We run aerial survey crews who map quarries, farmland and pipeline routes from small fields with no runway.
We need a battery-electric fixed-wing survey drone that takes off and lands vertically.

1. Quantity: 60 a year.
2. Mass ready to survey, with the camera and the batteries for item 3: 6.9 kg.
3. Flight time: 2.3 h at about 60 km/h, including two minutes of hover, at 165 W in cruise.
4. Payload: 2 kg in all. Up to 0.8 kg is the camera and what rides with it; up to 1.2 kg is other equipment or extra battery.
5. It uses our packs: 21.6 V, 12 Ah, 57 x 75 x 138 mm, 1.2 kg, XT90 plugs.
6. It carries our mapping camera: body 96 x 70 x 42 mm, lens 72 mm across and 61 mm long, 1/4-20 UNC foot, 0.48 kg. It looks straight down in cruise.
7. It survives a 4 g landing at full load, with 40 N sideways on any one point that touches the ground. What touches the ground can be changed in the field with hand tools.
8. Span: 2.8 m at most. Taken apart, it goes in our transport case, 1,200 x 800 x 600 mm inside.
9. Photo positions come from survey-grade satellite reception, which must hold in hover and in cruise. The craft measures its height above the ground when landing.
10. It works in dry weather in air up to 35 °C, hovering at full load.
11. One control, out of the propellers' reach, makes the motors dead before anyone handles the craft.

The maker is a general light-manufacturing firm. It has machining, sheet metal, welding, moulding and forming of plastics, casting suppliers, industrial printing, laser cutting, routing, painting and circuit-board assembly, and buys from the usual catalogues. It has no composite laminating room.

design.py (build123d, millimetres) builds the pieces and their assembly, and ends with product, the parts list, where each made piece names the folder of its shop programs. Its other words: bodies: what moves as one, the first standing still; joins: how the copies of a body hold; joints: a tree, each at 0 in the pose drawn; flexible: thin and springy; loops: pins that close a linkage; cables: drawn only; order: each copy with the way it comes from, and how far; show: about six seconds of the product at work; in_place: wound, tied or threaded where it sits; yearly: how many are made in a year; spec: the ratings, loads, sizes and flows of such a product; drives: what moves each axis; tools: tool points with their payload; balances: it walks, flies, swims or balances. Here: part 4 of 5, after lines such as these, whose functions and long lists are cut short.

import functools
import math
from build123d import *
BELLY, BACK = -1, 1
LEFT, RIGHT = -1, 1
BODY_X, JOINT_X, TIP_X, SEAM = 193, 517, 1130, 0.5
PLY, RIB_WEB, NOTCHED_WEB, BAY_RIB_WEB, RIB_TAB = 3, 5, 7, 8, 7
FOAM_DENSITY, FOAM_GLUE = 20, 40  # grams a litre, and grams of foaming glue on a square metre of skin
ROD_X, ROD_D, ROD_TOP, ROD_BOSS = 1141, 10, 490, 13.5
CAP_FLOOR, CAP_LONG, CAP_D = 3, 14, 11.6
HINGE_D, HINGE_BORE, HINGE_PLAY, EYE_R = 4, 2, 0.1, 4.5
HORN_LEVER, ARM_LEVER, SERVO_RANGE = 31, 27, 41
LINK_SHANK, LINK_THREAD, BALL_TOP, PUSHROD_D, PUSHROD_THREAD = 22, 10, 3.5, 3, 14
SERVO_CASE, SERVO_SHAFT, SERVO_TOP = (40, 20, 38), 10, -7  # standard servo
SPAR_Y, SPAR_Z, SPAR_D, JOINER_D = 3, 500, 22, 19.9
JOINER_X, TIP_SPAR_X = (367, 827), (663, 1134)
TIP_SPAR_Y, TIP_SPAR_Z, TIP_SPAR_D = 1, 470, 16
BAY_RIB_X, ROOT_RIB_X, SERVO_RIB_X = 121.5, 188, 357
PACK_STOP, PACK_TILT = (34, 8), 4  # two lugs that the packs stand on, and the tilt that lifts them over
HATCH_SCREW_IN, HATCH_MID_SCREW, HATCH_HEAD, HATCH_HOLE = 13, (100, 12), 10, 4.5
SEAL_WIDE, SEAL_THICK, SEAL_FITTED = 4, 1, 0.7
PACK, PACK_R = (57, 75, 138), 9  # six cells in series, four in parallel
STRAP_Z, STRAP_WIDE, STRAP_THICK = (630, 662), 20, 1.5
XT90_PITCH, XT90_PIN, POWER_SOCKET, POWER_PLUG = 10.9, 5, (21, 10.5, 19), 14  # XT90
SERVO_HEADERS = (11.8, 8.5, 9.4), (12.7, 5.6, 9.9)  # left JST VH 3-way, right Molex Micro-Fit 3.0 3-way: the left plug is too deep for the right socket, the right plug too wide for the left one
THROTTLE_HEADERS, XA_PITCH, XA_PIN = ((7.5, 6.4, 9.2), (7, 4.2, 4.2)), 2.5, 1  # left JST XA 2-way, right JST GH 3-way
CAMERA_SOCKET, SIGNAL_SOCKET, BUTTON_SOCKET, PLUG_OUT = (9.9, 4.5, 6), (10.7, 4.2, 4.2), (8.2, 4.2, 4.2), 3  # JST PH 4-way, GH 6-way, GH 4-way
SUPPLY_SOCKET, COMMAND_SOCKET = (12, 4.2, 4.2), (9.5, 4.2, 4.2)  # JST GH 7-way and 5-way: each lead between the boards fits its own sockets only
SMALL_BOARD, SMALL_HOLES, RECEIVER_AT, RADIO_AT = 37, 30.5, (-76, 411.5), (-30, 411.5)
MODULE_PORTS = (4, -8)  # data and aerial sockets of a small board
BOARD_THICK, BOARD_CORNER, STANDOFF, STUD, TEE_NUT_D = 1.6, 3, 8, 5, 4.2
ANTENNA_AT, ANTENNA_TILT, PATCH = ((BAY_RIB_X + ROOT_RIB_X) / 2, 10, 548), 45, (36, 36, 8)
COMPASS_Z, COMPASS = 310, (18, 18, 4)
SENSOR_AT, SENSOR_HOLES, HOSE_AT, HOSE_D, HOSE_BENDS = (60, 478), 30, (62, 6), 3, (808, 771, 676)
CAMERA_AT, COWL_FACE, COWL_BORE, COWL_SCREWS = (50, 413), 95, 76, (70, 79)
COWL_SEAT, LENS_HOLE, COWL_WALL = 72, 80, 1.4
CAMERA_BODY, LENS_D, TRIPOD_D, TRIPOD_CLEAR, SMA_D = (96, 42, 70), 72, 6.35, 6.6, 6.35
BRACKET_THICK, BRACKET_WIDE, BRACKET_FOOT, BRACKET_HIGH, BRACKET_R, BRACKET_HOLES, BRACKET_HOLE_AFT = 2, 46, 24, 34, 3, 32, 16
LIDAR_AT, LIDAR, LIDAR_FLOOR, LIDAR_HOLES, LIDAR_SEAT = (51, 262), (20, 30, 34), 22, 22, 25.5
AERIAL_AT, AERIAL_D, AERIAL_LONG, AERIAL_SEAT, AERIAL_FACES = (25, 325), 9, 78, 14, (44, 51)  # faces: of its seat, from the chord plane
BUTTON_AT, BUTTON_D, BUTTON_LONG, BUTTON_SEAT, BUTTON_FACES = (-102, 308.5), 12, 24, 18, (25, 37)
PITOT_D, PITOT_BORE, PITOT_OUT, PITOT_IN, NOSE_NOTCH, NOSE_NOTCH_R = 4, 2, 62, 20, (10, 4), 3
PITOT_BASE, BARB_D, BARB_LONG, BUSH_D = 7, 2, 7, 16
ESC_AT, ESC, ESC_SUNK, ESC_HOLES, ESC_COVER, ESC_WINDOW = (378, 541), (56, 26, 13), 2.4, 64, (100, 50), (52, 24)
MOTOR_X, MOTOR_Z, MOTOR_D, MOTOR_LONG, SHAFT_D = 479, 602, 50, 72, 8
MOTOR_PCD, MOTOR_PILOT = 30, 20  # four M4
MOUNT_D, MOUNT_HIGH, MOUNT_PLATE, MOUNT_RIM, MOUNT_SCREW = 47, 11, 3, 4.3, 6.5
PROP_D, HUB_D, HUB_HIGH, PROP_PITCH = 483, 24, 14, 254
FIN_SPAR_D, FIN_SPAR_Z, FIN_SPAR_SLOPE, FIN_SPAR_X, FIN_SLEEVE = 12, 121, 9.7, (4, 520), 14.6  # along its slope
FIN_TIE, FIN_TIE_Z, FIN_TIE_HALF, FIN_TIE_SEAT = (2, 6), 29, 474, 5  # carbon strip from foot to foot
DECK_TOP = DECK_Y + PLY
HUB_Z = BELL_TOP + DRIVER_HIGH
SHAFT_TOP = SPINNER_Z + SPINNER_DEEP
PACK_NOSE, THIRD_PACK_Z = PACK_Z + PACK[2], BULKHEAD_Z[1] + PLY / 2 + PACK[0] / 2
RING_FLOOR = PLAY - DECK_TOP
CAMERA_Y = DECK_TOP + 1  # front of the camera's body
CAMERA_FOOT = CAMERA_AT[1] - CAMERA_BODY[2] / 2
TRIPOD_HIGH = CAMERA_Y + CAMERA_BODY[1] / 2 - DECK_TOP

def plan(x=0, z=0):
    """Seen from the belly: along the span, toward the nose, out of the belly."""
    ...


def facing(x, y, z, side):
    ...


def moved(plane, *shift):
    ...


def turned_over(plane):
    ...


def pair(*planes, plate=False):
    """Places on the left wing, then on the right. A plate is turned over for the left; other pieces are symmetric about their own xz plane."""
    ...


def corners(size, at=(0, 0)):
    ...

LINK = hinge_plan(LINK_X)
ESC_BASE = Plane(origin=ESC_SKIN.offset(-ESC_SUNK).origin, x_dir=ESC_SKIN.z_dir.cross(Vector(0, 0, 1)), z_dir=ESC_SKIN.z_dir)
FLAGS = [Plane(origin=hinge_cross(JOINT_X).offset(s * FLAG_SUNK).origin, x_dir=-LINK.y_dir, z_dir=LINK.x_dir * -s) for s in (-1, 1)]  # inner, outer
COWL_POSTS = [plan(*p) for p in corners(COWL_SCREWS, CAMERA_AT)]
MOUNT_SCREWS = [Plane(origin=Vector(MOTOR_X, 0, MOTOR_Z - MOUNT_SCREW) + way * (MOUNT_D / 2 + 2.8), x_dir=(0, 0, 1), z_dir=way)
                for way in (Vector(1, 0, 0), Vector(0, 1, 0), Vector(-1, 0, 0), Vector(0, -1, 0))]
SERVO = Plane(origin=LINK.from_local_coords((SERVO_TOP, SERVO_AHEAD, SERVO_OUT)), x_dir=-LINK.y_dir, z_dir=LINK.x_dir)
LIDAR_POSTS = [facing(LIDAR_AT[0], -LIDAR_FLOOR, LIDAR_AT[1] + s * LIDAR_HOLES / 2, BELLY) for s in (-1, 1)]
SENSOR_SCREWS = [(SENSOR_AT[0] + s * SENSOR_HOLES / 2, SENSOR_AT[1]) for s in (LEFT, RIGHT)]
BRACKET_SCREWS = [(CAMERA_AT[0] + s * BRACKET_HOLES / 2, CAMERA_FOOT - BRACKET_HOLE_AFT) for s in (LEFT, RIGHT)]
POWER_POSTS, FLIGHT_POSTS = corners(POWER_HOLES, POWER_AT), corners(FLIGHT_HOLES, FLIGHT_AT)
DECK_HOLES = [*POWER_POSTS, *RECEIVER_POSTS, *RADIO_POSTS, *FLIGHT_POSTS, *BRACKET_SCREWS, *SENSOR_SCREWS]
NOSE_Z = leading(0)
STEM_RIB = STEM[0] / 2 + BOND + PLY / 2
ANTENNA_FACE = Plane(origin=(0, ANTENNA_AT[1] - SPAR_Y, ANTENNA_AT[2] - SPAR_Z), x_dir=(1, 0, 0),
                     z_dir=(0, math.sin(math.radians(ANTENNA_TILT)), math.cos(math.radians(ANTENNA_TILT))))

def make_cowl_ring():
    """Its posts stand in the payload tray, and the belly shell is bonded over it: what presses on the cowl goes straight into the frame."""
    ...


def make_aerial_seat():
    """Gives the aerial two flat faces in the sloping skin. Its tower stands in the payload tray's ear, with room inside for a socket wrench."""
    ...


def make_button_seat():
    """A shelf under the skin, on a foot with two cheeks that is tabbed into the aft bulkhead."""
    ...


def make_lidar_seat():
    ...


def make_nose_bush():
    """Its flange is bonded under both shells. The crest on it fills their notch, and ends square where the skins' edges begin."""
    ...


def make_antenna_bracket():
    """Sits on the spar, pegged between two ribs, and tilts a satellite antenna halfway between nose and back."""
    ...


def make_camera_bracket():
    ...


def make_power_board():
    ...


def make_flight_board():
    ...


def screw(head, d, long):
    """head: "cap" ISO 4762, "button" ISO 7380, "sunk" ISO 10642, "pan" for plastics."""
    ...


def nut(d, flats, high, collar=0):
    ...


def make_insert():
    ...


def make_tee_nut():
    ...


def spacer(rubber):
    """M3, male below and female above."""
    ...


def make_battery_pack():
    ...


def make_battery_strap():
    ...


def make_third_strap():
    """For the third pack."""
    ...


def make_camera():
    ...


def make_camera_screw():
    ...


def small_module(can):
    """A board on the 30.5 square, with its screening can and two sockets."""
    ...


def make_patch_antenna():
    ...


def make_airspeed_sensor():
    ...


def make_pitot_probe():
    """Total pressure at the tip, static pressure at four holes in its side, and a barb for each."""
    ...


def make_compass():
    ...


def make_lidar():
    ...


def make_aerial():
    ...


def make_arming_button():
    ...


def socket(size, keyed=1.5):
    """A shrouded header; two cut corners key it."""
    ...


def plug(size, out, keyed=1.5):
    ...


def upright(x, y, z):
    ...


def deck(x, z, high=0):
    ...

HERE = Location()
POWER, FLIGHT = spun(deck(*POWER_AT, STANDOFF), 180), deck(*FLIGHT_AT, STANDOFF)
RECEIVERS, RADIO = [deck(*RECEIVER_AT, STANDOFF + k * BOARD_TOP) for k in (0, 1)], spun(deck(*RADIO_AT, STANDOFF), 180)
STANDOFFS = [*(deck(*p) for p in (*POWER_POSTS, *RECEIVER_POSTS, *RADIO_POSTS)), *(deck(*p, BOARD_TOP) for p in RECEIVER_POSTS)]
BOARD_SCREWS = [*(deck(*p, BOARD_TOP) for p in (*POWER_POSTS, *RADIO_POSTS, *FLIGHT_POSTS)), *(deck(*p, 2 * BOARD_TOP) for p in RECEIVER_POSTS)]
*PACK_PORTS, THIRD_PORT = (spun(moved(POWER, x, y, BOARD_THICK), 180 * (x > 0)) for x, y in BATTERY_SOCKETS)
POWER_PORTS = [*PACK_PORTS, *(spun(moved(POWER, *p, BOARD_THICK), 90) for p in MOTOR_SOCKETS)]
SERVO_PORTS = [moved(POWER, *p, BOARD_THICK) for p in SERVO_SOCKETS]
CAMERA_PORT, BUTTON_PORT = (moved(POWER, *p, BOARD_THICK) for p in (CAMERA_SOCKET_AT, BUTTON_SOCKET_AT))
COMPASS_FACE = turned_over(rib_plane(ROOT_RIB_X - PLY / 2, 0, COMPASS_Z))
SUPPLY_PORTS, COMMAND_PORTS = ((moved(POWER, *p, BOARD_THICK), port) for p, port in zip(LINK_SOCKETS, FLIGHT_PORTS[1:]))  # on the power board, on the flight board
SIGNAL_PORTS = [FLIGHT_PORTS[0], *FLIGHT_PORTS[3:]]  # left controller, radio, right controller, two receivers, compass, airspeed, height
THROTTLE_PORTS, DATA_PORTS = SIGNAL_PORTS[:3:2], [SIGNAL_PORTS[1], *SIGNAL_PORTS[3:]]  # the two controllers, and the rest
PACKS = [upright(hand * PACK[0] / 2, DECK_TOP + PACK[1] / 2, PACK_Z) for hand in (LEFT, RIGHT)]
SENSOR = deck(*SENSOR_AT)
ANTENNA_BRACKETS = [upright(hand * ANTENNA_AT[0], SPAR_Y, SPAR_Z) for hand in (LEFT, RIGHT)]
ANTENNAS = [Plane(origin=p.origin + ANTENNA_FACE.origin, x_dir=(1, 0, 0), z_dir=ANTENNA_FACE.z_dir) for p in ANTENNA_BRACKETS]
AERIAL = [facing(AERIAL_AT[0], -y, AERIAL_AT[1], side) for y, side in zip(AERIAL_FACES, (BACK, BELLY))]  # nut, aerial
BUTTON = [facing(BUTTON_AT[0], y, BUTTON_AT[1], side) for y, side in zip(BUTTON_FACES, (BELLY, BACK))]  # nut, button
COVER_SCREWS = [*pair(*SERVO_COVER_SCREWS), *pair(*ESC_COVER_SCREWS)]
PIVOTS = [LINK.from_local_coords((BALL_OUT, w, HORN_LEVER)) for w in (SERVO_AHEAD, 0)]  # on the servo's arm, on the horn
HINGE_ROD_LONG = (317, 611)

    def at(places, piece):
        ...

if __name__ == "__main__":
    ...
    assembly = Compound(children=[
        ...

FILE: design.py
        HERE * make_nose_bush(),  # Nose bush-1
        upright(0, 0, NOSE_Z - PITOT_IN) * make_pitot_probe(),  # Pitot probe-1
        COMPASS_FACE * make_compass(),  # Compass-1
        SENSOR * make_airspeed_sensor(),  # Airspeed sensor-1
        *at([deck(*p, 2) for p in SENSOR_SCREWS], screw("button", 3, 6)),  # Sensor screw
        HERE * make_cowl_ring(),  # Cowl ring-1
        *at([turned_over(p.offset(RING_FLOOR)) for p in COWL_POSTS], make_insert()),  # Cowl insert
        *at([p.offset(COWL_SEAT) for p in COWL_POSTS], screw("cap", 3, 40)),  # Cowl screw
        facing(CAMERA_AT[0], CAMERA_Y, CAMERA_AT[1], BELLY) * make_camera(),  # Camera-1
        deck(CAMERA_AT[0], CAMERA_FOOT) * make_camera_bracket(),  # Camera bracket-1
        turned_over(upright(CAMERA_AT[0], DECK_TOP + TRIPOD_HIGH, CAMERA_FOOT - BRACKET_THICK)) * make_camera_screw(),  # Camera screw-1
        *at([deck(*p, BRACKET_THICK) for p in BRACKET_SCREWS], screw("button", 3, 6)),  # Bracket screw
        HERE * make_lidar_seat(),  # Lidar seat-1
        plan(*LIDAR_AT).offset(LIDAR_FLOOR) * make_lidar(),  # Lidar-1
        *at(LIDAR_POSTS, make_insert()),  # Lidar insert
        *at([p.offset(LIDAR_SEAT) for p in LIDAR_POSTS], screw("cap", 3, 30)),  # Lidar screw
        HERE * make_aerial_seat(),  # Aerial seat-1
        AERIAL[1] * make_aerial(),  # Aerial-1
        AERIAL[0] * nut(SMA_D, 8, 2),  # Aerial nut-1
        HERE * make_button_seat(),  # Button seat-1
        BUTTON[1] * make_arming_button(),  # Arming button-1
        BUTTON[0] * nut(BUTTON_D, 14, 2.5),  # Button nut-1
        *at(ANTENNA_BRACKETS, make_antenna_bracket()),  # Antenna bracket
        *at(ANTENNAS, make_patch_antenna()),  # Satellite antenna
        *at([deck(*p, -PLY) for p in DECK_HOLES], make_tee_nut()),  # Tee nut
        *at(STANDOFFS, spacer(False)),  # Standoff
        *at([deck(*p) for p in FLIGHT_POSTS], spacer(True)),  # Damper
        *at(BOARD_SCREWS, screw("button", 3, 6)),  # Board screw
        POWER * make_power_board(),  # Power board-1
        FLIGHT * make_flight_board(),  # Flight board-1
        *at(RECEIVERS, small_module((17, 22, 2.4))),  # RTK receiver
        RADIO * small_module((20, 22, 5)),  # Radio-1
        *at([*POWER_PORTS, THIRD_PORT], socket(POWER_SOCKET)),  # Power socket
        *at(POWER_PORTS, plug(POWER_SOCKET, POWER_PLUG)),  # Power plug
        THIRD_PORT * plug(POWER_SOCKET, PLUG_OUT),  # Socket cap-1
        SERVO_PORTS[0] * socket(SERVO_HEADERS[0], 0.8),  # Left servo socket-1
        SERVO_PORTS[1] * socket(SERVO_HEADERS[1], 0.8),  # Right servo socket-1
        SERVO_PORTS[0] * plug(SERVO_HEADERS[0], PLUG_OUT, 0.8),  # Left servo plug-1
        SERVO_PORTS[1] * plug(SERVO_HEADERS[1], PLUG_OUT, 0.8),  # Right servo plug-1
        CAMERA_PORT * socket(CAMERA_SOCKET, 0.8),  # Camera socket-1
        CAMERA_PORT * plug(CAMERA_SOCKET, PLUG_OUT, 0.8),  # Camera plug-1
        BUTTON_PORT * socket(BUTTON_SOCKET, 0.8),  # Button socket-1
        BUTTON_PORT * plug(BUTTON_SOCKET, PLUG_OUT, 0.8),  # Button plug-1
        *at(SUPPLY_PORTS, socket(SUPPLY_SOCKET, 0.8)),  # Supply socket
        *at(SUPPLY_PORTS, plug(SUPPLY_SOCKET, PLUG_OUT, 0.8)),  # Supply plug
        *at(COMMAND_PORTS, socket(COMMAND_SOCKET, 0.8)),  # Command socket
        *at(COMMAND_PORTS, plug(COMMAND_SOCKET, PLUG_OUT, 0.8)),  # Command plug
        THROTTLE_PORTS[0] * socket(THROTTLE_HEADERS[0], 0.8),  # Left throttle socket-1
        THROTTLE_PORTS[1] * socket(THROTTLE_HEADERS[1], 0.8),  # Right throttle socket-1
        THROTTLE_PORTS[0] * plug(THROTTLE_HEADERS[0], PLUG_OUT, 0.8),  # Left throttle plug-1
        THROTTLE_PORTS[1] * plug(THROTTLE_HEADERS[1], PLUG_OUT, 0.8),  # Right throttle plug-1
        *at(DATA_PORTS, socket(SIGNAL_SOCKET, 0.8)),  # Signal socket
        *at(DATA_PORTS, plug(SIGNAL_SOCKET, PLUG_OUT, 0.8)),  # Signal plug
        *at(PACKS, make_battery_pack()),  # Battery pack
        *at([upright(0, 0, z) for z in STRAP_Z], make_battery_strap()),  # Battery strap
        upright(0, 0, THIRD_PACK_Z) * make_third_strap(),  # Third strap-1
    ])


# ---------------------------------------------------------------- the product

WHITE = "#eceeee paint"
HANDS = (("Left", LEFT, 1), ("Right", RIGHT, 2))


def made(material, finish, *names):
    return {name: {"folder": name.lower().replace(" ", "_"), "material": material, "finish": finish} for name in names}


def handed(*names):
    return [f"{hand} {name}" for name in names for hand in ("Left", "Right")]


def bought(name, finish, material, grams, *threads):
    return {"bought": name, "finish": finish, "material": material, "grams": grams, **({"threads": list(threads)} if threads else {})}


def standard(name, *names, finish="stainless steel"):
    return {piece: {"bought": name, "finish": finish} for piece in names}


def carbon(d, bore, long, *layup):
    name = f"carbon fibre tube {d:.0f} x {bore:.0f}"
    return bought(", ".join((name, *layup, f"{long:.0f} long")), "#1c1d1f plastic", "carbon fibre", round(math.pi / 4 * (d * d - bore * bore) * long * 1.55e-3))


def foam(litres, square_metres, *pieces):
    """A foam cutter supplies it to shape, as this shop cuts no foam so light. Its mass includes the glue on its faces under the skin."""
    return {piece: bought(f"expanded polystyrene EPS 100, {FOAM_DENSITY} g/l, cut to shape as the {piece.lower()}", "#f4f4f0 plastic", "expanded polystyrene",
                          round(litres * FOAM_DENSITY + square_metres * FOAM_GLUE, 1)) for piece in pieces}


def glass(piece, grams):
    return {piece: {**bought(f"woven glass tape with epoxy, laid as {piece.lower()}", "#d5dcc8 plastic", "glass fibre", grams), "flexible": True}}


def thread(male, d, pitch, start, end):
    return {"male": male, "d": d, "pitch": pitch, "from": list(start), "to": list(end)}


def m3(x, y, z0, z1, male=False):
    return thread(male, 3, 0.5, (x, y, z0), (x, y, z1))


def copies(name, *numbers):
    return [f"{name}-{n}" for n in numbers]


def run(name, first, last):
    return copies(name, *range(first, last + 1))


def of_side(name, k, count=1):
    return run(name, (k - 1) * count + 1, k * count)


def join(how, ones, others):
    return [[a, b, how] for a in ones for b in others]


def each(how, ones, others):
    return [[a, b, how] for a, b in zip(ones, others)]


def vector(v):
    return [round(c, 4) for c in v]


def flipped(v, hand):
    x, y, z = v
    return [round(hand * x, 4), round(y, 4), round(z, 4)]


def put(names, way=None, travel=40):
    return {"put": names, **({"from": vector(way), "travel": travel} if way else {})}


def driven(names, planes, travel=25):
    """Screws, nuts and inserts come in along their own axes."""
    return [put([name], plane.z_dir, travel) for name, plane in zip(names, planes)]


def group(name, steps, way=None, travel=40, path=None):
    return [{"group": name, "steps": steps}, {"put": ["@" + name], "path": [vector(p) for p in path]} if path else put(["@" + name], way, travel)]


def lead(d, colour, *points, hand=RIGHT):
    """A cable by its corners, which are rounded to 3.3 diameters."""
    points = [Vector(flipped(p, hand)) for p in points]
    ways = [(b - a).normalized() for a, b in zip(points, points[1:])]
    through = [(points[0], ways[0])]
    for corner, before, after in zip(points[1:], ways, ways[1:]):
        reach = max(3.3 * d * math.tan(math.radians(before.get_angle(after)) / 2), 2)
        through += [(corner - before * reach, before), (corner + after * reach, after)]
    return {"d": d, "finish": colour + " rubber", "through": [["frame", vector(p), vector(way)] for p, way in (*through, (points[-1], ways[-1]))]}


def ribbon(d, colours, *points, across):
    """Cores that run side by side."""
    return [lead(d, colour, *(Vector(p) + Vector(across) * d * (k - (len(colours) - 1) / 2) for p in points)) for k, colour in enumerate(colours)]


def rising(port, size, y, across=0):
    """The first two corners of a cable that leaves a plug toward the back."""
    start = port.from_local_coords((across, 0, size[2] + (POWER_PLUG if size == POWER_SOCKET else PLUG_OUT)))
    return [start, Vector(start.X, y, start.Z)]


def signal(k, y):
    return rising(SIGNAL_PORTS[k], SIGNAL_SOCKET, y)


def module_port(module, k, out):
    return [module.from_local_coords((0.5 - SMALL_BOARD / 2 - reach, MODULE_PORTS[k], BOARD_THICK + 2)) for reach in (0, out)]


def wing_leads(hand, k):
    """Supply and signal over the spar to a speed controller, its three phases to the motor, and the servo's lead."""
    feed, over = POWER_PORTS[1 + k], 18.5

    def terminal(end, s):
        return ESC_BASE.from_local_coords((end * ESC[0] / 2, -s, -ESC[2] + 2))

    def to_controller(s):
        return [flipped(p, hand) for p in ((206 - 0.7 * s, over, 461 + s), (222 - s, over, 519 + s / 2), (242 - 0.6 * s, 4, ESC_AT[1] + s), terminal(-1, s))]

    servo = [flipped(SERVO.from_local_coords((SERVO_SHAFT, 0, -SERVO_CASE[2] - out)), hand) for out in (12, 0)]
    past_camera = [(20, 3, 468), (200, 2, 454)] if hand == RIGHT else [(-200, 2, 440)]
    return [*(lead(4, colour, *rising(feed, POWER_SOCKET, 26, s), *to_controller(s)) for colour, s in (("red", XT90_PITCH / 2), ("black", -XT90_PITCH / 2))),
            lead(2, "white", *rising(THROTTLE_PORTS[k - 1], THROTTLE_HEADERS[k - 1], over), (-104, over, 436) if hand == LEFT else (-1, 16, 451), *to_controller(-10)),
            *(lead(4, colour, (MOTOR_X + s * 4.5, 1, MOTOR_Z - 2), (MOTOR_X + s * 4.5, 1, ESC_AT[1] - s * 8), terminal(1, -s * 8), hand=hand)
              for colour, s in (("red", -1), ("yellow", 0), ("black", 1))),
            *ribbon(1.6, ("brown", "red", "orange"), *rising(SERVO_PORTS[k - 1], SERVO_HEADERS[k - 1], 3), *past_camera, *servo, across=(0, 0, 1))]


def pack_leads(pack, port):
    """Over the third pack's place, then down to the plug."""
    over, low, (x, _, z), end = DECK_TOP + PACK[1] + 7, 36, pack.origin, port.origin
    poles = [(colour, pin, pin * port.x_dir.X) for colour, pin in (("red", XT90_PITCH / 2), ("black", -XT90_PITCH / 2))]
    return [lead(4, colour, (x + s, low, z), (x + s, low, z - 10), (x + s, over, z - 38), (x + s, over, SPAR_Z + 6), (end.X + s, low, end.Z + 24), *rising(port, POWER_SOCKET, low, pin)[::-1])
            for colour, pin, s in poles]


def past_packs(k, y):
    """Two corners in a gap between the packs' sockets, from the front."""
    x = (PACK_PORTS[k].origin.X + THIRD_PORT.origin.X) / 2
    return [(x, y, THIRD_PORT.origin.Z + s * 22) for s in (1, -1)]


def antenna_lead(hand, k, *middle):
    edge = ANTENNAS[k].from_local_coords((-hand * PATCH[0] / 2, 0, 2))
    x = hand * (BAY_RIB_X + 7)
    return lead(1.8, "brown", edge, (x, edge.Y, edge.Z), (x, 30, 518), *middle, *module_port(RECEIVERS[1 - k], 1, 19)[::-1])


def hose(colour, s):
    """From a barb of the probe to one of the sensor."""
    y, port = s * (HOSE_D + 0.2) / 2, moved(SENSOR, 3 - 3 * s, 0, 9 + BARB_LONG)
    way = (0, 0, NOSE_Z - PITOT_IN - BARB_LONG), (0, 0, HOSE_BENDS[0]), *((*HOSE_AT, z) for z in HOSE_BENDS[1:]), (98, 34, 605), (98, 34, 530), (port.origin.X, 34, port.origin.Z)
    return lead(HOSE_D, colour, *(Vector(p) + Vector(0, y, 0) for p in way), port.origin)


CENTRE_SHELLS = ["Belly shell-1", "Back shell-1"]
CENTRE_RIBS = ("Bay rib", "Root rib", "Servo rib", "Inner nacelle rib", "Outer nacelle rib", "Joint rib")
WING_RIBS = ("Wing root rib", "Wing rib A", "Wing rib B")
INNER_RIBS = ("Elevon root rib", "Horn rib", "Inner coupling rib")
OUTER_RIBS = ("Outer coupling rib", "Elevon hinge rib", "Elevon tip rib")
BULKHEADS = ["Aft bulkhead-1", "Main bulkhead-1", "Battery frame-1", "Front bulkhead-1"]
SILLS = ["Left rear sill-1", "Right rear sill-1", "Right front sill-1", "Left front sill-1"]
CENTRE_CORES, WING_CORES = ("side core", "inner core", "servo core", "lock core"), ("wing root core", "wing middle core", "wing core")
BELLY_LINERS, BACK_LINERS = ["Payload liner-1", "Battery liner-1", "Belly nose liner-1"], ["Back liner-1", "Back nose liner-1"]
POWER_BOARD_SOCKETS = [*run("Power socket", 1, 5), "Left servo socket-1", "Right servo socket-1", "Supply socket-1", "Command socket-1", "Camera socket-1", "Button socket-1"]
FLIGHT_BOARD_SOCKETS = ["Supply socket-2", "Command socket-2", "Left throttle socket-1", "Right throttle socket-1", *run("Signal socket", 1, 6)]
SILL_INSERTS = ((1,), (2,), (3, 5), (4, 6))
FIN_SHELLS, FIN_CORES, STRAKES = run("Fin shell", 1, 2), run("Fin core", 1, 2), ["Belly strake-1", "Back strake-1"]
NOSEWARD, AFT, TO_BACK, TO_BELLY = (0, 0, 1), (0, 0, -1), (0, 1, 0), (0, -1, 0)


def kinds(names, k):
    return [f"{name}-{k}" for name in names]


def elevon_shells(length, k):
    """Belly shell, then back shell."""
    return [f"{length} elevon shell {kind}-{k}" for kind in ("AB" if k == 1 else "BA")]


def side_bodies(name, k):
    side = name.lower()
    return {f"{side} rotor": [*kinds(("Motor bell", "Propeller driver", "Propeller washer", "Propeller nut", "Spinner", "Spinner screw"), k), *of_side("Drive pin", k, 2), f"{name} propeller-1"],
            f"{side} arm": [f"Servo arm-{k}", *kinds(("Link ball", "Link screw", "Link nut"), 2 * k - 1)],
            f"{side} pushrod": [f"Pushrod-{k}", *of_side("Link socket", k, 2), *of_side("Jam nut", k, 2)],
            f"{side} elevon": [*elevon_shells("Inner", k), *elevon_shells("Outer", k), *kinds((*INNER_RIBS, *OUTER_RIBS, "Inner elevon core", "Outer elevon core", "Inner hinge rod", "Outer hinge rod", "Horn"), k),
                               *of_side("Coupling pin", k, 2), *of_side("Hinge flag", k, 2), *of_side("Flag screw", k, 2), *kinds(("Link ball", "Link screw", "Link nut"), 2 * k)]}


def side_joints(name, hand):
    """Positive swings the trailing edge toward the back."""
    side, axis = name.lower(), flipped(LINK.x_dir * hand, hand)
    return [{"name": f"{side} propeller", "type": "hinge", "on": "frame", "moves": f"{side} rotor", "at": [hand * MOTOR_X, 0, MOTOR_Z], "axis": [0, 0, hand]},
            {"name": f"{side} servo", "type": "hinge", "on": "frame", "moves": f"{side} arm", "at": flipped(SERVO.origin, hand), "axis": axis, "range": [-SERVO_RANGE, SERVO_RANGE]},
            {"name": f"{side} link", "type": "hinge", "on": f"{side} arm", "moves": f"{side} pushrod", "at": flipped(PIVOTS[0], hand), "axis": axis},
            {"name": f"{side} elevon", "type": "hinge", "on": "frame", "moves": f"{side} elevon", "at": flipped(LINK.origin, hand), "axis": axis}]


def side_joins(name, k):
    shells, brackets = [f"{name} wing belly-1", f"{name} wing back-1"], of_side("Hinge bracket", k, 5)
    inner, outer, tip = elevon_shells("Inner", k), elevon_shells("Outer", k), [f"{name} wing tip-1"]
    doublers, flags, one = of_side("Dowel doubler", k, 2), of_side("Hinge flag", k, 2), lambda *names: kinds(names, k)
    own = lambda *names: [f"{name} {piece}-1" for piece in names]
    glued = [(one(*CENTRE_RIBS), [*CENTRE_SHELLS, "Main spar-1"]), (one("Bay rib"), [*BULKHEADS[:3], "Payload tray-1"]), (one("Root rib"), BULKHEADS[:1]),
             (one("Inner rear spar"), [*CENTRE_SHELLS, *one("Root rib", "Servo rib", "Inner nacelle rib", "Joint rib"), *brackets[:2]]),
             (one("Joint rib"), [*one("Lock block"), doublers[0]]), (one("Antenna bracket"), ["Main spar-1", *one("Satellite antenna", "Bay rib", "Root rib")]),
             ([f"{name} nacelle-1"], CENTRE_SHELLS), ([f"{name} nacelle-1", *one("Nacelle tie")], one("Inner nacelle rib", "Outer nacelle rib")),
             ([f"{name} servo frame-1"], [CENTRE_SHELLS[0], *one("Servo rib", "Inner nacelle rib")]), ([f"{name} controller frame-1"], CENTRE_SHELLS[1:]),
             (own("inner tape", "tail core", *CENTRE_CORES), CENTRE_SHELLS), (own("tail core"), ["Keel-1", BULKHEADS[0], *one("Bay rib")]), (own("side core"), one("Bay rib", "Root rib")),
             (own("inner core"), ["Main spar-1", *one("Root rib", "Servo rib", "Inner rear spar")]), (own("servo core"), ["Main spar-1", *one("Servo rib", "Inner nacelle rib", "Inner rear spar")]),
             (own("lock core"), one("Inner nacelle rib", "Joint rib", "Inner rear spar")), (one("Bay rib"), BELLY_LINERS),
             (one(*WING_RIBS, "Outer rear spar") + tip + [f"{name} wing tape-1"], shells), (shells[:1], shells[1:]), (one("Wing joiner"), one(*WING_RIBS)),
             (own(*WING_CORES), shells + one("Outer rear spar")), (own(*WING_CORES[:2]), one("Wing joiner", "Wing rib A")), (own(*WING_CORES[1:]), one("Tip spar", "Wing rib B")),
             (own(WING_CORES[0]), one("Wing root rib")), (own(WING_CORES[2]), tip),
             (one("Tip spar"), one(*WING_RIBS[1:]) + tip), (one("Outer rear spar"), one(*WING_RIBS) + tip + brackets[2:]),
             (one("Wing root rib"), [*one("Tongue block"), doublers[1]]), (one("Lock tongue"), one("Tongue block")), (one("Wing dowel"), doublers[1:]),
             (one("Landing rod"), one("Rod cap")), (one(*INNER_RIBS, "Inner elevon core"), inner), (inner[:1], inner[1:]), (one(*OUTER_RIBS, "Outer elevon core"), outer), (outer[:1], outer[1:]),
             (one("Horn"), one("Horn rib")), (one("Inner hinge rod"), flags[:1]), (one("Outer hinge rod"), flags[1:]), (one("Outer coupling rib"), of_side("Coupling pin", k, 2)),
             (one("Hatch stringer"), ["Hatch-1"]), (one("Fin foot", "Fin tape"), FIN_SHELLS), (one("Fin core"), one("Fin shell")), (one("Fin spar"), ["Fin root-1", *one("Fin foot", "Fin spigot"), *FIN_CORES]),
             (["Fin tie-1"], one("Fin foot", "Fin core")), (one("Fin spigot", "Fin shell"), ["Fin root-1"]), (of_side("Drive pin", k, 2), one("Propeller driver"))]
    return [*(j for ones, others in glued for j in join("glue", ones, others)), *join("clamp", one("Landing rod"), tip),
            *join("press", of_side("Cover insert", k, 4), [f"{name} servo frame-1"]), *join("press", of_side("Cover insert", k + 2, 4), [f"{name} controller frame-1"])]

def centre_frame_steps(name, hand, k):
    """Ribs and cores slide on along the main spar from its end."""
    out, ahead = (hand, 0, 0), flipped(LINK.y_dir, hand)
    slide = lambda piece, x: put([f"{piece}-{k}"], out, JOINT_X + 20 - x)
    core = lambda piece, x: put([f"{name} {piece}-1"], out, JOINT_X + 20 - x)
    return [slide("Antenna bracket", ANTENNA_AT[0]), put([f"Satellite antenna-{k}"], ANTENNA_FACE.z_dir, 20), core("side core", BAY_RIB_X),
            *(group("root rib", [put(["Root rib-2"]), put(["Compass-1"], (LEFT, 0, 0))], out, JOINT_X + 30 - ROOT_RIB_X) if hand == RIGHT else [slide("Root rib", ROOT_RIB_X)]),
            core("inner core", ROOT_RIB_X), slide("Servo rib", SERVO_RIB_X), core("servo core", SERVO_RIB_X), slide("Inner nacelle rib", MOTOR_X - STEM_RIB),
            core("lock core", MOTOR_X - STEM_RIB), slide("Nacelle tie", MOTOR_X), slide("Outer nacelle rib", MOTOR_X + STEM_RIB),
            *group(f"inner rear spar {k}", [put([f"Inner rear spar-{k}"]), put(of_side("Hinge bracket", k, 5)[:2], ahead, 30)], AFT),
            *group(f"joint rib {k}", [put([f"Joint rib-{k}"]), put([f"Lock block-{k}", f"Dowel doubler-{2 * k - 1}"], (-hand, 0, 0))], out)]


def cover_frame_steps(name, k, side):
    frame = f"{name} {'servo' if side == BELLY else 'controller'} frame"
    first = 4 * (k - 1) + (0 if side == BELLY else 8)
    return group(frame, [put([frame + "-1"]), *driven(run("Cover insert", first + 1, first + 4), COVER_SCREWS[first:], 12)], (0, -side, 0))


def elevon_steps(length, names, hand, k):
    belly, back = elevon_shells(length, k)
    extra = put([f"Horn-{k}"], TO_BELLY) if length == "Inner" else put(of_side("Coupling pin", k, 2), (-hand, 0, 0), 25)
    outer = length == "Outer"
    n, out = 2 * k - 1 + outer, flipped(FLAGS[outer].z_dir, hand)
    return [*group(f"{length} elevon {k}", [put([belly]), put([f"{length} elevon core-{k}"], TO_BACK), put(kinds(names, k), TO_BACK), put([back], TO_BACK), extra],
                   path=[flipped(LINK.y_dir * -13, hand), (0, -70, 0)]),
            *group(f"{length} hinge rod {k}", [put([f"{length} hinge rod-{k}"]), put([f"Hinge flag-{n}"], out, 15)], out, HINGE_ROD_LONG[outer] + 10), put([f"Flag screw-{n}"], out, 20)]


def drive_steps(name, hand, k):
    along, pick = flipped(LINK.x_dir, hand), lambda planes, count: planes[(k - 1) * count:k * count]
    back_along = [-c for c in along]
    motor = [*kinds(("Motor stator", "Motor winding", "Motor bell"), k), *of_side("Motor bearing", k, 2)]
    ends = [put(kinds(names, n), flipped(LINK.y_dir * way, hand), 20) for n, way in ((2 * k - 1, 1), (2 * k, -1)) for names in (["Jam nut"], ["Link socket", "Link ball"])]
    return [*group(f"controller {k}", [put([f"{name} controller cover-1"]), put([f"Speed controller-{k}"], flipped(-ESC_BASE.z_dir, hand)),
                                       put(of_side("Controller screw", k, 2), flipped(ESC_BASE.z_dir, hand))], TO_BACK),
            *driven(of_side("Cover screw", k + 2, 4), pick(COVER_SCREWS[8:], 4)),
            *group(f"servo {k}", [put([f"{name} servo cover-1"]), {"put": [f"Servo case-{k}", f"Servo arm-{k}"], "from": list(TO_BACK), "travel": 50}, put(of_side("Servo screw", k, 4), along, 15)], TO_BELLY),
            *driven(of_side("Cover screw", k, 4), pick(COVER_SCREWS, 4)),
            *group(f"pushrod {k}", [put([f"Pushrod-{k}"]), *ends], along, 20), put(of_side("Link screw", k, 2), along, 20), put(of_side("Link nut", k, 2), back_along, 10),
            *group(f"motor {k}", [put(motor), put([f"Motor mount-{k}"], AFT), put(of_side("Motor screw", k, 4), AFT)], NOSEWARD),
            *driven(of_side("Mount screw", k, 4), pick(pair(*MOUNT_SCREWS), 4), 15)]


def wing_steps(name, hand, k):
    out, inward, one = (hand, 0, 0), (-hand, 0, 0), lambda piece: [f"{piece}-{k}"]
    steps = [put(one("Wing joiner")),
             *group(f"wing root rib {k}", [put(one("Wing root rib")), put([f"Tongue block-{k}", f"Dowel doubler-{2 * k}"], out), put([f"Lock tongue-{k}", f"Wing dowel-{k}"], inward, 50)], inward, 180),
             put([f"{name} wing root core-1"], out, 320), put(one("Wing rib A"), out, 180), put([f"{name} wing middle core-1"], out, 180), put(one("Wing rib B"), out),
             put(one("Tip spar"), out, 480), put([f"{name} wing core-1"], out, 330), put([f"{name} wing tip-1"], out),
             *group(f"outer rear spar {k}", [put(one("Outer rear spar")), put(of_side("Hinge bracket", k, 5)[2:], flipped(LINK.y_dir, hand), 30)], AFT),
             put([f"{name} wing tape-1"], NOSEWARD), put([f"{name} wing belly-1"], TO_BELLY), put([f"{name} wing back-1"], TO_BACK),
             *elevon_steps("Outer", OUTER_RIBS, hand, k), put(one("Landing rod"), AFT, 160), put(one("Clamp screw"), TO_BACK, 20), put(one("Rod cap"), AFT)]
    return [*group(f"{name} wing", steps, out, 170), put(one("Lock screw"), TO_BACK)]


def pack_step(k):
    """A pack goes in nose first over the lugs, and its tail drops in ahead of them."""
    tilt = math.radians(PACK_TILT)
    return {"put": [f"Battery pack-{k}"], "turn": {"at": [0, DECK_TOP, PACK_NOSE], "axis": [1, 0, 0], "angle": PACK_TILT},
            "path": [vector((0, 94 * math.sin(tilt), -94 * math.cos(tilt))), [0, 130, 0]]}


def propeller_steps(name, k):
    one = lambda piece: put([f"{piece}-{k}"], NOSEWARD, 70)
    return [*group(f"driver {k}", [put([f"Propeller driver-{k}"]), put(of_side("Drive pin", k, 2), NOSEWARD)], NOSEWARD, 80), put([f"{name} propeller-1"], NOSEWARD, 70),
            *map(one, ("Propeller washer", "Propeller nut", "Spinner", "Spinner screw"))]


MOTOR = "brushless outrunner motor 50 x 72, 380 rpm/V, 24 V 1500 W"
SERVO_NAME = "brushless servo 40 x 20 x 38 with 27 mm arm, steel gears, 9 to 15 V; at 12 V 1.6 N m continuous, 5.9 N m at stall and 5 A"
SERVO_RATED = 1.6
TAPPED_BASE = [thread(False, 4, 0.7, (x, y, 0), (x, y, 7)) for x, y in corners((MOTOR_PCD / math.sqrt(2),) * 2)]
SPACER_THREADS = (m3(0, 0, 0, -STUD, True), m3(0, 0, STANDOFF, STANDOFF - 6))

product = {
    "name": "Twin-propeller tailsitter survey drone",
    "yearly": 60,
    "balances": True,
    "pieces": {
        **made("ASA", "#eceeee plastic", "Belly shell", "Back shell", "Hatch", *handed("wing belly", "wing back"), "Inner elevon shell A", "Inner elevon shell B",
               "Outer elevon shell A", "Outer elevon shell B", "Fin shell"),
        **made("PA12", WHITE, *handed("wing tip", "nacelle", "servo cover", "controller cover"), "Belly strake", "Back strake", "Camera cowl", "Fin foot"),
        **made("PA12", "white plastic", *handed("servo frame", "controller frame", "front sill", "rear sill"), *INNER_RIBS, *OUTER_RIBS, "Cowl ring", "Aerial seat", "Button seat",
               "Lidar seat", "Nose bush", "Antenna bracket", "Lock block", "Tongue block", "Fin root", "Hinge flag"),
        **made("plywood", "plywood", *CENTRE_RIBS, *WING_RIBS, "Inner rear spar", "Outer rear spar", "Keel", "Aft bulkhead", "Main bulkhead", "Front bulkhead", "Battery frame",
               "Battery tray", "Payload tray", "Hatch stringer", "Dowel doubler", "Nacelle tie", "Pack stop"),
        **made("foam", "black rubber", "Lens seal"),
        **made("phenolic laminate", "#26221f plastic", "Hinge bracket", "Horn"),
        **made("aluminium 6061-T6", "aluminium", "Propeller driver", "Propeller washer", "Spinner"),
        "Motor mount": {"folder": "motor_mount", "material": "aluminium 6061-T6", "finish": "aluminium",
                        "threads": [thread(False, 3, 0.5, *(Vector(0, 0, -MOUNT_SCREW) + p.z_dir * r for r in (MOUNT_D / 2, MOUNT_D / 2 - MOUNT_RIM))) for p in MOUNT_SCREWS]},
        **made("aluminium 7075-T6", "aluminium", "Fin spigot", "Lock tongue"),
        **made("aluminium 5052-H32", "aluminium", "Camera bracket"),
        **made("stainless steel 304", "stainless steel", "Pushrod"),
        **made("FR4", "green plastic", "Power board", "Flight board"),
        "Main spar": carbon(SPAR_D, SPAR_D - 2, 2 * JOINT_X),
        "Wing joiner": carbon(JOINER_D, 18, JOINER_X[1] - JOINER_X[0]),  # sold ground to slide in the 20 bore
        "Tip spar": carbon(TIP_SPAR_D, TIP_SPAR_D - 2, TIP_SPAR_X[1] - TIP_SPAR_X[0], "roll-wrapped with two thirds of its fibres at 45 degrees"),  # the outer wing's torsion tube
        "Fin spar": carbon(FIN_SPAR_D, FIN_SPAR_D - 2, FIN_SPAR_X[1] - FIN_SPAR_X[0]),
        "Fin tie": bought(f"carbon fibre strip {FIN_TIE[1]} x {FIN_TIE[0]}, {2 * FIN_TIE_HALF} long", "#1c1d1f plastic", "carbon fibre", 18),
        "Landing rod": carbon(ROD_D, ROD_D - 2, ROD_TOP - CAP_FLOOR),
        "Inner hinge rod": carbon(HINGE_D, HINGE_BORE, HINGE_ROD_LONG[0]),
        "Outer hinge rod": carbon(HINGE_D, HINGE_BORE, HINGE_ROD_LONG[1]),
        **foam(0.52, 0.03, "Left tail core"), **foam(0.45, 0.03, "Right tail core"), **foam(0.79, 0.04, "Payload liner"), **foam(0.13, 0.01, "Back liner"), **foam(0.65, 0.03, "Battery liner"),
        **foam(0.74, 0.04, "Belly nose liner"), **foam(0.47, 0.02, "Back nose liner"), **foam(0.5, 0.03, "Nose core"),
        **foam(0.65, 0.06, *handed("side core")), **foam(1.55, 0.1, *handed("inner core")), **foam(0.54, 0.04, *handed("servo core")), **foam(0.17, 0.01, *handed("lock core")),
        **foam(0.94, 0.07, *handed("wing root core")), **foam(0.69, 0.06, *handed("wing middle core")), **foam(0.86, 0.08, *handed("wing core")),
        **foam(0.66, 0.12, "Inner elevon core"), **foam(0.65, 0.14, "Outer elevon core"), **foam(0.67, 0.1, "Fin core"),
        **glass("Left inner tape", 6), **glass("Right inner tape", 6), **glass("Left wing tape", 5), **glass("Right wing tape", 5), **glass("Fin tape", 2.5),
        "Hatch seal": bought(f"self-adhesive closed-cell foam tape {SEAL_WIDE} x {SEAL_THICK}", "black rubber", "foam", 1),
        "Hatch screw": bought(f"wide-head screw M3 x 6, head {HATCH_HEAD}, hexagon socket", "stainless steel", "stainless steel 304", 1.1, m3(0, 0, 0, -6, True)),
        "Rod cap": bought("polyurethane end cap for 10 mm tube", "black rubber", "rubber", 1),
        "Motor stator": bought(MOTOR, "#1b1c1f paint", "aluminium and electrical steel", 165, *TAPPED_BASE),
        "Motor winding": bought(MOTOR, "copper", "copper", 55),
        "Motor bearing": bought(MOTOR, "steel", "bearing steel 100Cr6", 4),
        "Motor bell": bought(MOTOR, "#17181b paint", "aluminium, steel and magnets", 200, thread(True, SHAFT_D, 1.25, (0, 0, SHAFT_TOP - MOTOR_Z), (0, 0, HUB_Z + HUB_HIGH - MOTOR_Z)),
                             m3(0, 0, SHAFT_TOP - MOTOR_Z, SHAFT_TOP - MOTOR_Z - 8)),
        "Left propeller": bought("carbon propeller 19 x 10, clockwise", "#202124 plastic", "carbon fibre", 45),
        "Right propeller": bought("carbon propeller 19 x 10, anticlockwise", "#202124 plastic", "carbon fibre", 45),
        "Speed controller": bought("brushless speed controller 24 V 80 A with heat sink", "#9a9da2 paint", "aluminium", 52, *(m3(s * ESC_HOLES / 2, 0, 0, -4) for s in (-1, 1))),
        "Servo case": bought(SERVO_NAME, "black plastic", "aluminium", 72),
        "Servo arm": bought(SERVO_NAME, "#2a2b2e paint", "aluminium", 6),
        "Link ball": bought("ball link M3", "brass", "brass", 1),
        "Link socket": bought("ball link M3", "black plastic", "PA6", 1, thread(False, 3, 0.5, (LINK_SHANK, 0, 0), (LINK_SHANK - LINK_THREAD - 2, 0, 0))),
        "Battery pack": bought("lithium-ion battery pack 6S4P 21.6 V 12 Ah with thermistor, and protection against short circuit and against over-current in charge and discharge", "#2459a8 plastic", "lithium-ion cells", 1200),
        "Battery strap": {**bought("hook-and-loop strap 20 x 550", "black fabric", "fabric", 7), "flexible": True},
        "Third strap": {**bought("hook-and-loop strap 20 x 550", "black fabric", "fabric", 7), "flexible": True},
        "Camera": bought("mapping camera 42 MP with 35 mm lens and exposure output, 12 V 7 W", "#101113 paint", "magnesium", 480,
                         thread(False, TRIPOD_D, 1.27, (0, -CAMERA_BODY[2] / 2, -CAMERA_BODY[1] / 2), (0, 7 - CAMERA_BODY[2] / 2, -CAMERA_BODY[1] / 2))),
        "Camera screw": bought("camera screw 1/4-20 UNC x 7, hexagon socket", "stainless steel", "stainless steel 304", 3, thread(True, TRIPOD_D, 1.27, (0, 0, 0), (0, 0, -7))),
        "Lidar": bought("laser height sensor 5 V 0.6 W", "black plastic", "aluminium", 20),
        "Airspeed sensor": bought("differential pressure sensor module 5 V", "black plastic", "FR4", 4),
        "Pitot probe": bought("pitot-static probe 4 mm with two barbs", "stainless steel", "aluminium", 4),
        "Compass": bought("three-axis magnetometer module 5 V", "#1d4f91 plastic", "FR4", 2),
        "RTK receiver": bought("RTK satellite receiver module with event input, 5 V 0.7 W", "#1d4f91 plastic", "FR4", 11),
        "Radio": bought("control and telemetry radio module 2.4 GHz, 5 V 2 W", "#9c2320 plastic", "FR4", 14),
        "Satellite antenna": bought("dual-band GNSS patch antenna 36 x 36", "#c9b79a plastic", "ceramic", 20),
        "Aerial": bought("stub antenna 2.4 GHz on SMA bulkhead", "black plastic", "brass", 10, thread(True, SMA_D, 0.706, (0, 0, 0), (0, 0, -14))),
        "Aerial nut": bought("SMA nut 1/4-36", "brass", "brass", 0.4, thread(False, SMA_D, 0.706, (0, 0, 0), (0, 0, 2))),
        "Arming button": bought("sealed latching changeover push button 12 mm with ring lamp, gold contacts, 30 V", "red plastic", "PA6", 6, thread(True, BUTTON_D, 0.75, (0, 0, 0), (0, 0, -16))),
        "Button nut": bought("panel nut M12 x 0.75", "stainless steel", "brass", 1, thread(False, BUTTON_D, 0.75, (0, 0, 0), (0, 0, 2.5))),
        "Tee nut": bought("tee nut M3", "zinc steel", "steel", 0.6, m3(0, 0, PLY - 0.2, -1)),
        "Standoff": bought("aluminium standoff M3 x 8, male and female", "aluminium", "aluminium", 0.5, *SPACER_THREADS),
        "Damper": bought("anti-vibration mount M3 x 8, male and female", "blue rubber", "steel", 1, *SPACER_THREADS),  # rubber between two steel ends
        "Power socket": bought("XT90 board connector, 45 A continuous and 90 A peak", "yellow plastic", "brass", 7),
        "Power plug": bought("XT90 cable plug, 45 A continuous and 90 A peak", "yellow plastic", "brass", 8),
        "Socket cap": bought("insulating cap for XT90 connector", "yellow plastic", "PA6", 2),
        "Left servo socket": bought("JST VH 3-way header, 10 A", "white plastic", "PA6", 0.9),
        "Left servo plug": bought("JST VH 3-way plug, 10 A", "white plastic", "PA6", 0.9),
        "Right servo socket": bought("Molex Micro-Fit 3.0 3-way header, 5 A", "black plastic", "PA6", 0.9),
        "Right servo plug": bought("Molex Micro-Fit 3.0 3-way plug, 5 A", "black plastic", "PA6", 0.9),
        "Camera socket": bought("JST PH 4-way header", "white plastic", "PA6", 0.2),
        "Camera plug": bought("JST PH 4-way plug", "white plastic", "PA6", 0.2),
        "Button socket": bought("JST GH 4-way header", "#e8e0c8 plastic", "PA6", 0.1),
        "Button plug": bought("JST GH 4-way plug", "white plastic", "PA6", 0.1),
        "Supply socket": bought("JST GH 7-way header", "#e8e0c8 plastic", "PA6", 0.2),
        "Supply plug": bought("JST GH 7-way plug", "white plastic", "PA6", 0.2),
        "Command socket": bought("JST GH 5-way header", "#e8e0c8 plastic", "PA6", 0.2),
        "Command plug": bought("JST GH 5-way plug", "white plastic", "PA6", 0.2),
        "Signal socket": bought("JST GH 6-way header", "#e8e0c8 plastic", "PA6", 0.2),
        "Signal plug": bought("JST GH 6-way plug", "white plastic", "PA6", 0.2),
        "Left throttle socket": bought("JST XA 2-way header", "white plastic", "PA6", 0.3),
        "Left throttle plug": bought("JST XA 2-way plug", "white plastic", "PA6", 0.3),
        "Right throttle socket": bought("JST GH 3-way header", "#e8e0c8 plastic", "PA6", 0.1),
        "Right throttle plug": bought("JST GH 3-way plug", "white plastic", "PA6", 0.1),
        **standard("INSERT M3x5", "Hatch insert", "Cover insert", "Cowl insert", "Lidar insert", finish="brass"),
        **standard("ISO7380 M3x6", "Board screw", "Bracket screw", "Sensor screw", "Controller screw"),
        **standard("ISO7380 M3x8", "Mount screw", finish="blackened steel"),
        **standard("ISO10642 M3x8", "Cover screw"),
        **standard("ISO4762 M3x12", "Spinner screw"),
        **standard("ISO4762 M3x16", "Link screw"),
        **standard("ISO4762 M3x30", "Lidar screw", finish="blackened steel"),
        **standard("ISO4762 M3x40", "Cowl screw", finish="blackened steel"),
        **standard("ISO4762 M4x8", "Motor screw"),
        **standard("ISO4762 M4x12", "Lock screw"),
        **standard("ISO4762 M4x20", "Fin screw"),
        **standard("TAPPING 2.9x9.5", "Servo screw", "Clamp screw", "Flag screw"),
        **standard("ISO10511 M3", "Link nut"),
        **standard("ISO4032 M3", "Jam nut"),
        **standard("ISO7040 M8", "Propeller nut"),
        **standard("ISO2338 3x32", "Drive pin"),
        **standard("ISO2338 3x20", "Coupling pin"),
        **standard("ISO2338 6x16", "Wing dowel"),
    },
    "bodies": {"frame": ["Main spar-1"], **side_bodies("Left", 1), **side_bodies("Right", 2)},
    "joins": [
        *side_joins("Left", 1), *side_joins("Right", 2),
        *join("glue", CENTRE_SHELLS[:1], ["Back shell-1", *BULKHEADS, "Keel-1", *BELLY_LINERS, "Nose core-1", "Nose bush-1", "Cowl ring-1", "Aerial seat-1", "Lidar seat-1", "Belly strake-1"]),
        *join("glue", CENTRE_SHELLS[1:], [BULKHEADS[0], BULKHEADS[3], "Keel-1", *BACK_LINERS, "Nose core-1", "Nose bush-1", "Button seat-1", "Back strake-1", *SILLS]),
        *join("glue", ["Battery tray-1"], [*BULKHEADS[1:], *BELLY_LINERS[1:], *run("Pack stop", 1, 2)]), *join("glue", ["Payload tray-1", "Main spar-1"], ["Main bulkhead-1"]),
        *join("glue", ["Payload tray-1"], ["Payload liner-1", "Cowl ring-1", "Aerial seat-1"]), *join("glue", BULKHEADS[:1], ["Payload liner-1", "Back liner-1", "Button seat-1"]),
        *join("glue", BULKHEADS[3:], ["Pack stop-2", "Belly nose liner-1", "Back nose liner-1", "Nose core-1"]), [*run("Pack stop", 1, 2), "glue"],
        *join("glue", ["Keel-1"], ["Aft bulkhead-1", *STRAKES]),
        [*FIN_SHELLS, "glue"], [*FIN_CORES, "glue"], [*STRAKES, "glue"], ["Fin tie-1", "Fin root-1", "glue"], *join("glue", ["Hatch seal-1"], SILLS),
        ["Lens seal-1", "Camera cowl-1", "glue"], ["Compass-1", "Root rib-2", "glue"],
        ["Pitot probe-1", "Nose bush-1", "glue"],  # with silicone, so that it can be drawn out
        *(j for sill, numbers in zip(SILLS, SILL_INSERTS) for j in join("press", copies("Hatch insert", *numbers), [sill])),
        *join("press", run("Cowl insert", 1, 4), ["Cowl ring-1"]), *join("press", run("Lidar insert", 1, 2), ["Lidar seat-1"]),
        *join("press", run("Tee nut", 1, len(DECK_HOLES)), ["Payload tray-1"]),
        *join("solder", POWER_BOARD_SOCKETS, ["Power board-1"]),
        *join("solder", FLIGHT_BOARD_SOCKETS, ["Flight board-1"]),
        *(j for kind, count in (("Power", 4), ("Left servo", 1), ("Right servo", 1), ("Left throttle", 1), ("Right throttle", 1), ("Supply", 2), ("Command", 2), ("Signal", 6), ("Camera", 1), ("Button", 1)) for j in each("press", run(f"{kind} plug", 1, count), run(f"{kind} socket", 1, count))),
        ["Socket cap-1", "Power socket-5", "press"],
        # A strap is drawn tight and closed on its hooks
        *join("tie", run("Battery strap", 1, 2), [*run("Battery pack", 1, 2), "Battery tray-1"]), ["Third strap-1", "Battery tray-1", "tie"],
    ],
    "joints": [*side_joints("Left", LEFT), *side_joints("Right", RIGHT)],
    "loops": [{"between": [f"{name.lower()} pushrod", f"{name.lower()} elevon"], "at": flipped(PIVOTS[1], hand), "axis": flipped(LINK.x_dir, hand)} for name, hand, _ in HANDS],
    # A propeller lifts 45 N at 5,200 rpm and 1.2 N m, and 67 N at 1.8 N m; on drained packs, at 19.8 V, 62 N. The craft weighs 77 N, and 92 N with its whole payload.
    # An elevon asks 1.6 N m at full travel in hover, or at 20 degrees and 80 km/h, which is 1.4 N m at its servo; full travel at 80 km/h is 2.3 N m there.
    "drives": [*({"joint": f"{name.lower()} propeller", "by": [f"Motor stator-{k}", f"Motor bell-{k}"], "rated": 1.3, "peak": 1.8, "speed": 39000} for name, _, k in HANDS),
               *({"joint": f"{name.lower()} servo", "by": [f"Servo case-{k}", f"Servo arm-{k}"], "rated": SERVO_RATED, "peak": 5.9, "speed": 400} for name, _, k in HANDS)],
    # Of the 2 kg, 0.8 is the camera and what rides with it; 1.2, or the third pack, lies under the third strap. The balance point stays 3.5 to 4.5% of the mean chord ahead of the neutral point.
    "tools": [{"on": "Payload tray-1", "at": [CAMERA_AT[0], DECK_TOP, CAMERA_AT[1]], "payload_kg": 0.8},
              {"on": "Battery tray-1", "at": [0, DECK_TOP + PACK[1] / 2, THIRD_PACK_Z], "payload_kg": 1.2}],
    # Rails, all from the power board:
    #   21.6 V, 75 A in hover at 9.4 kg: two or three packs, each with its own protection, 12 AWG leads and XT90 inlet; of two each gives 38 A, and 75 A for seconds
    #   21.6 V switched, left and right, 36 A each and 72 A for seconds: through two transistors, a shunt, an XT90 plug and 12 AWG leads to each speed controller,
    #     then three phases to its motor; the controllers sense back-EMF
    #   12 V switched, 5 A each: from the packs through a fuse and a regulator of its own to each servo, by a three-core 20 AWG lead with its pulse signal; the angle sensors are inside.
    #     The regulators hold 12 V down to 14 V; drained packs give 17.4 V at full throttle
    #   Behind a 3 A fuse, and not switched:
    #   12 V, 1 A: the camera, by a four-core lead with its trigger and its exposure signal, which the RTK receivers stamp with the time
    #   5 V, 1.5 A: the flight board, by a seven-core lead that also brings it both currents and the voltage; a five-core lead carries servo pulses, trigger, exposure and the arming bridge.
    #     The flight board feeds both RTK receivers, the radio, the compass, the height sensor and the airspeed sensor by leads of four to six cores
    # The arming button on the back is the stop button, on a four-core lead to the power board. Motors and servos get their supply only while its arming contact is closed,
    # so with its plug out or a core broken nothing starts. Latched in, it opens that contact, and its other contact cuts the motors by a second way. Its ring lights while they are live.
    # In flight the flight board bridges the arming contact, so a lead that breaks there cuts nothing; it opens the bridge at touchdown. Each contact carries 5 mA or more. The packs are plugged in with the button latched in.
    "cables": [
        *(cable for pack, port in zip(PACKS, PACK_PORTS) for cable in pack_leads(pack, port)),
        *wing_leads(LEFT, 1), *wing_leads(RIGHT, 2),
        *(lead(2.4, colour, *rising(start, size, -4), *past_packs(k, -4), *rising(end, size, -4)[::-1])
          for k, colour, (start, end), size in ((0, "red", SUPPLY_PORTS, SUPPLY_SOCKET), (1, "grey", COMMAND_PORTS, COMMAND_SOCKET))),
        lead(2.8, "grey", *rising(CAMERA_PORT, CAMERA_SOCKET, -3), (20, -3, 462), (20, -3, CAMERA_FOOT + CAMERA_BODY[2])),
        lead(2, "grey", *module_port(RADIO, 0, 8), (-4, 8, 404), *signal(1, 8)[::-1]),
        lead(1.8, "brown", *module_port(RADIO, 1, 8), (-4, -8, 380), (8, -8, 340), (AERIAL_AT[0], -12, AERIAL_AT[1]), AERIAL[1].offset(-14).origin),
        lead(2, "grey", *module_port(RECEIVERS[1], 0, 9), (-103, -3, 360), *signal(3, -3)[::-1]),
        lead(2, "grey", *module_port(RECEIVERS[0], 0, 14), (-108, 4, 356), *signal(4, 4)[::-1]),
        antenna_lead(LEFT, 0, (-BAY_RIB_X - 7, 30, 428), (-BAY_RIB_X - 7, -10, 420)), antenna_lead(RIGHT, 1, (BAY_RIB_X + 7, 30, 470), (-113, 30, 470), (-113, 30, 434)),
        lead(2.6, "red", *(BUTTON[1].offset(-BUTTON_LONG - out).origin for out in (0, 11)), (-66, 11, 350), past_packs(0, 8)[0], *rising(BUTTON_PORT, BUTTON_SOCKET, 8)[::-1]),
        lead(2, "grey", *(COMPASS_FACE.offset(COMPASS[2] + out).origin for out in (0, 20)), (100, 12, 325), *signal(5, 12)[::-1]),
        lead(2, "grey", *(SENSOR.from_local_coords((out, 0, 6)) for out in (9, 48)), (SENSOR_AT[0] + 48, 6, 343), *signal(6, 6)[::-1]),
        *ribbon(1.1, ("red", "white", "green", "black"), (LIDAR_AT[0], -LIDAR_FLOOR, LIDAR_AT[1]), (LIDAR_AT[0], 0, LIDAR_AT[1]), (45, 0, 305), *signal(7, 0)[::-1], across=(1, 0, 0)),
        hose("white", 1), hose("blue", -1),  # total and static pressure; pushed over the barbs, with slack to draw the probe out
    ],
    "order": [
        put(["Main bulkhead-1"]), put(["Battery tray-1"], NOSEWARD), put(["Battery frame-1"], TO_BELLY, 70), *(put([name], NOSEWARD) for name in (*run("Pack stop", 1, 2), "Front bulkhead-1")),
        {"put": [*run("Battery strap", 1, 2), "Third strap-1"], "in_place": "threaded"},
        *group("payload tray", [put(["Payload tray-1"]), put(run("Tee nut", 1, len(DECK_HOLES)), TO_BELLY)], AFT),
        put(["Bay rib-1"], (LEFT, 0, 0)), *group("tail", [put(["Aft bulkhead-1"]), put(["Keel-1"], AFT)], (RIGHT, 0, 0), 90), put(["Bay rib-2"], (RIGHT, 0, 0), 90),
        put(["Main spar-1"], (RIGHT, 0, 0), 700), *(step for side in HANDS for step in centre_frame_steps(*side)),
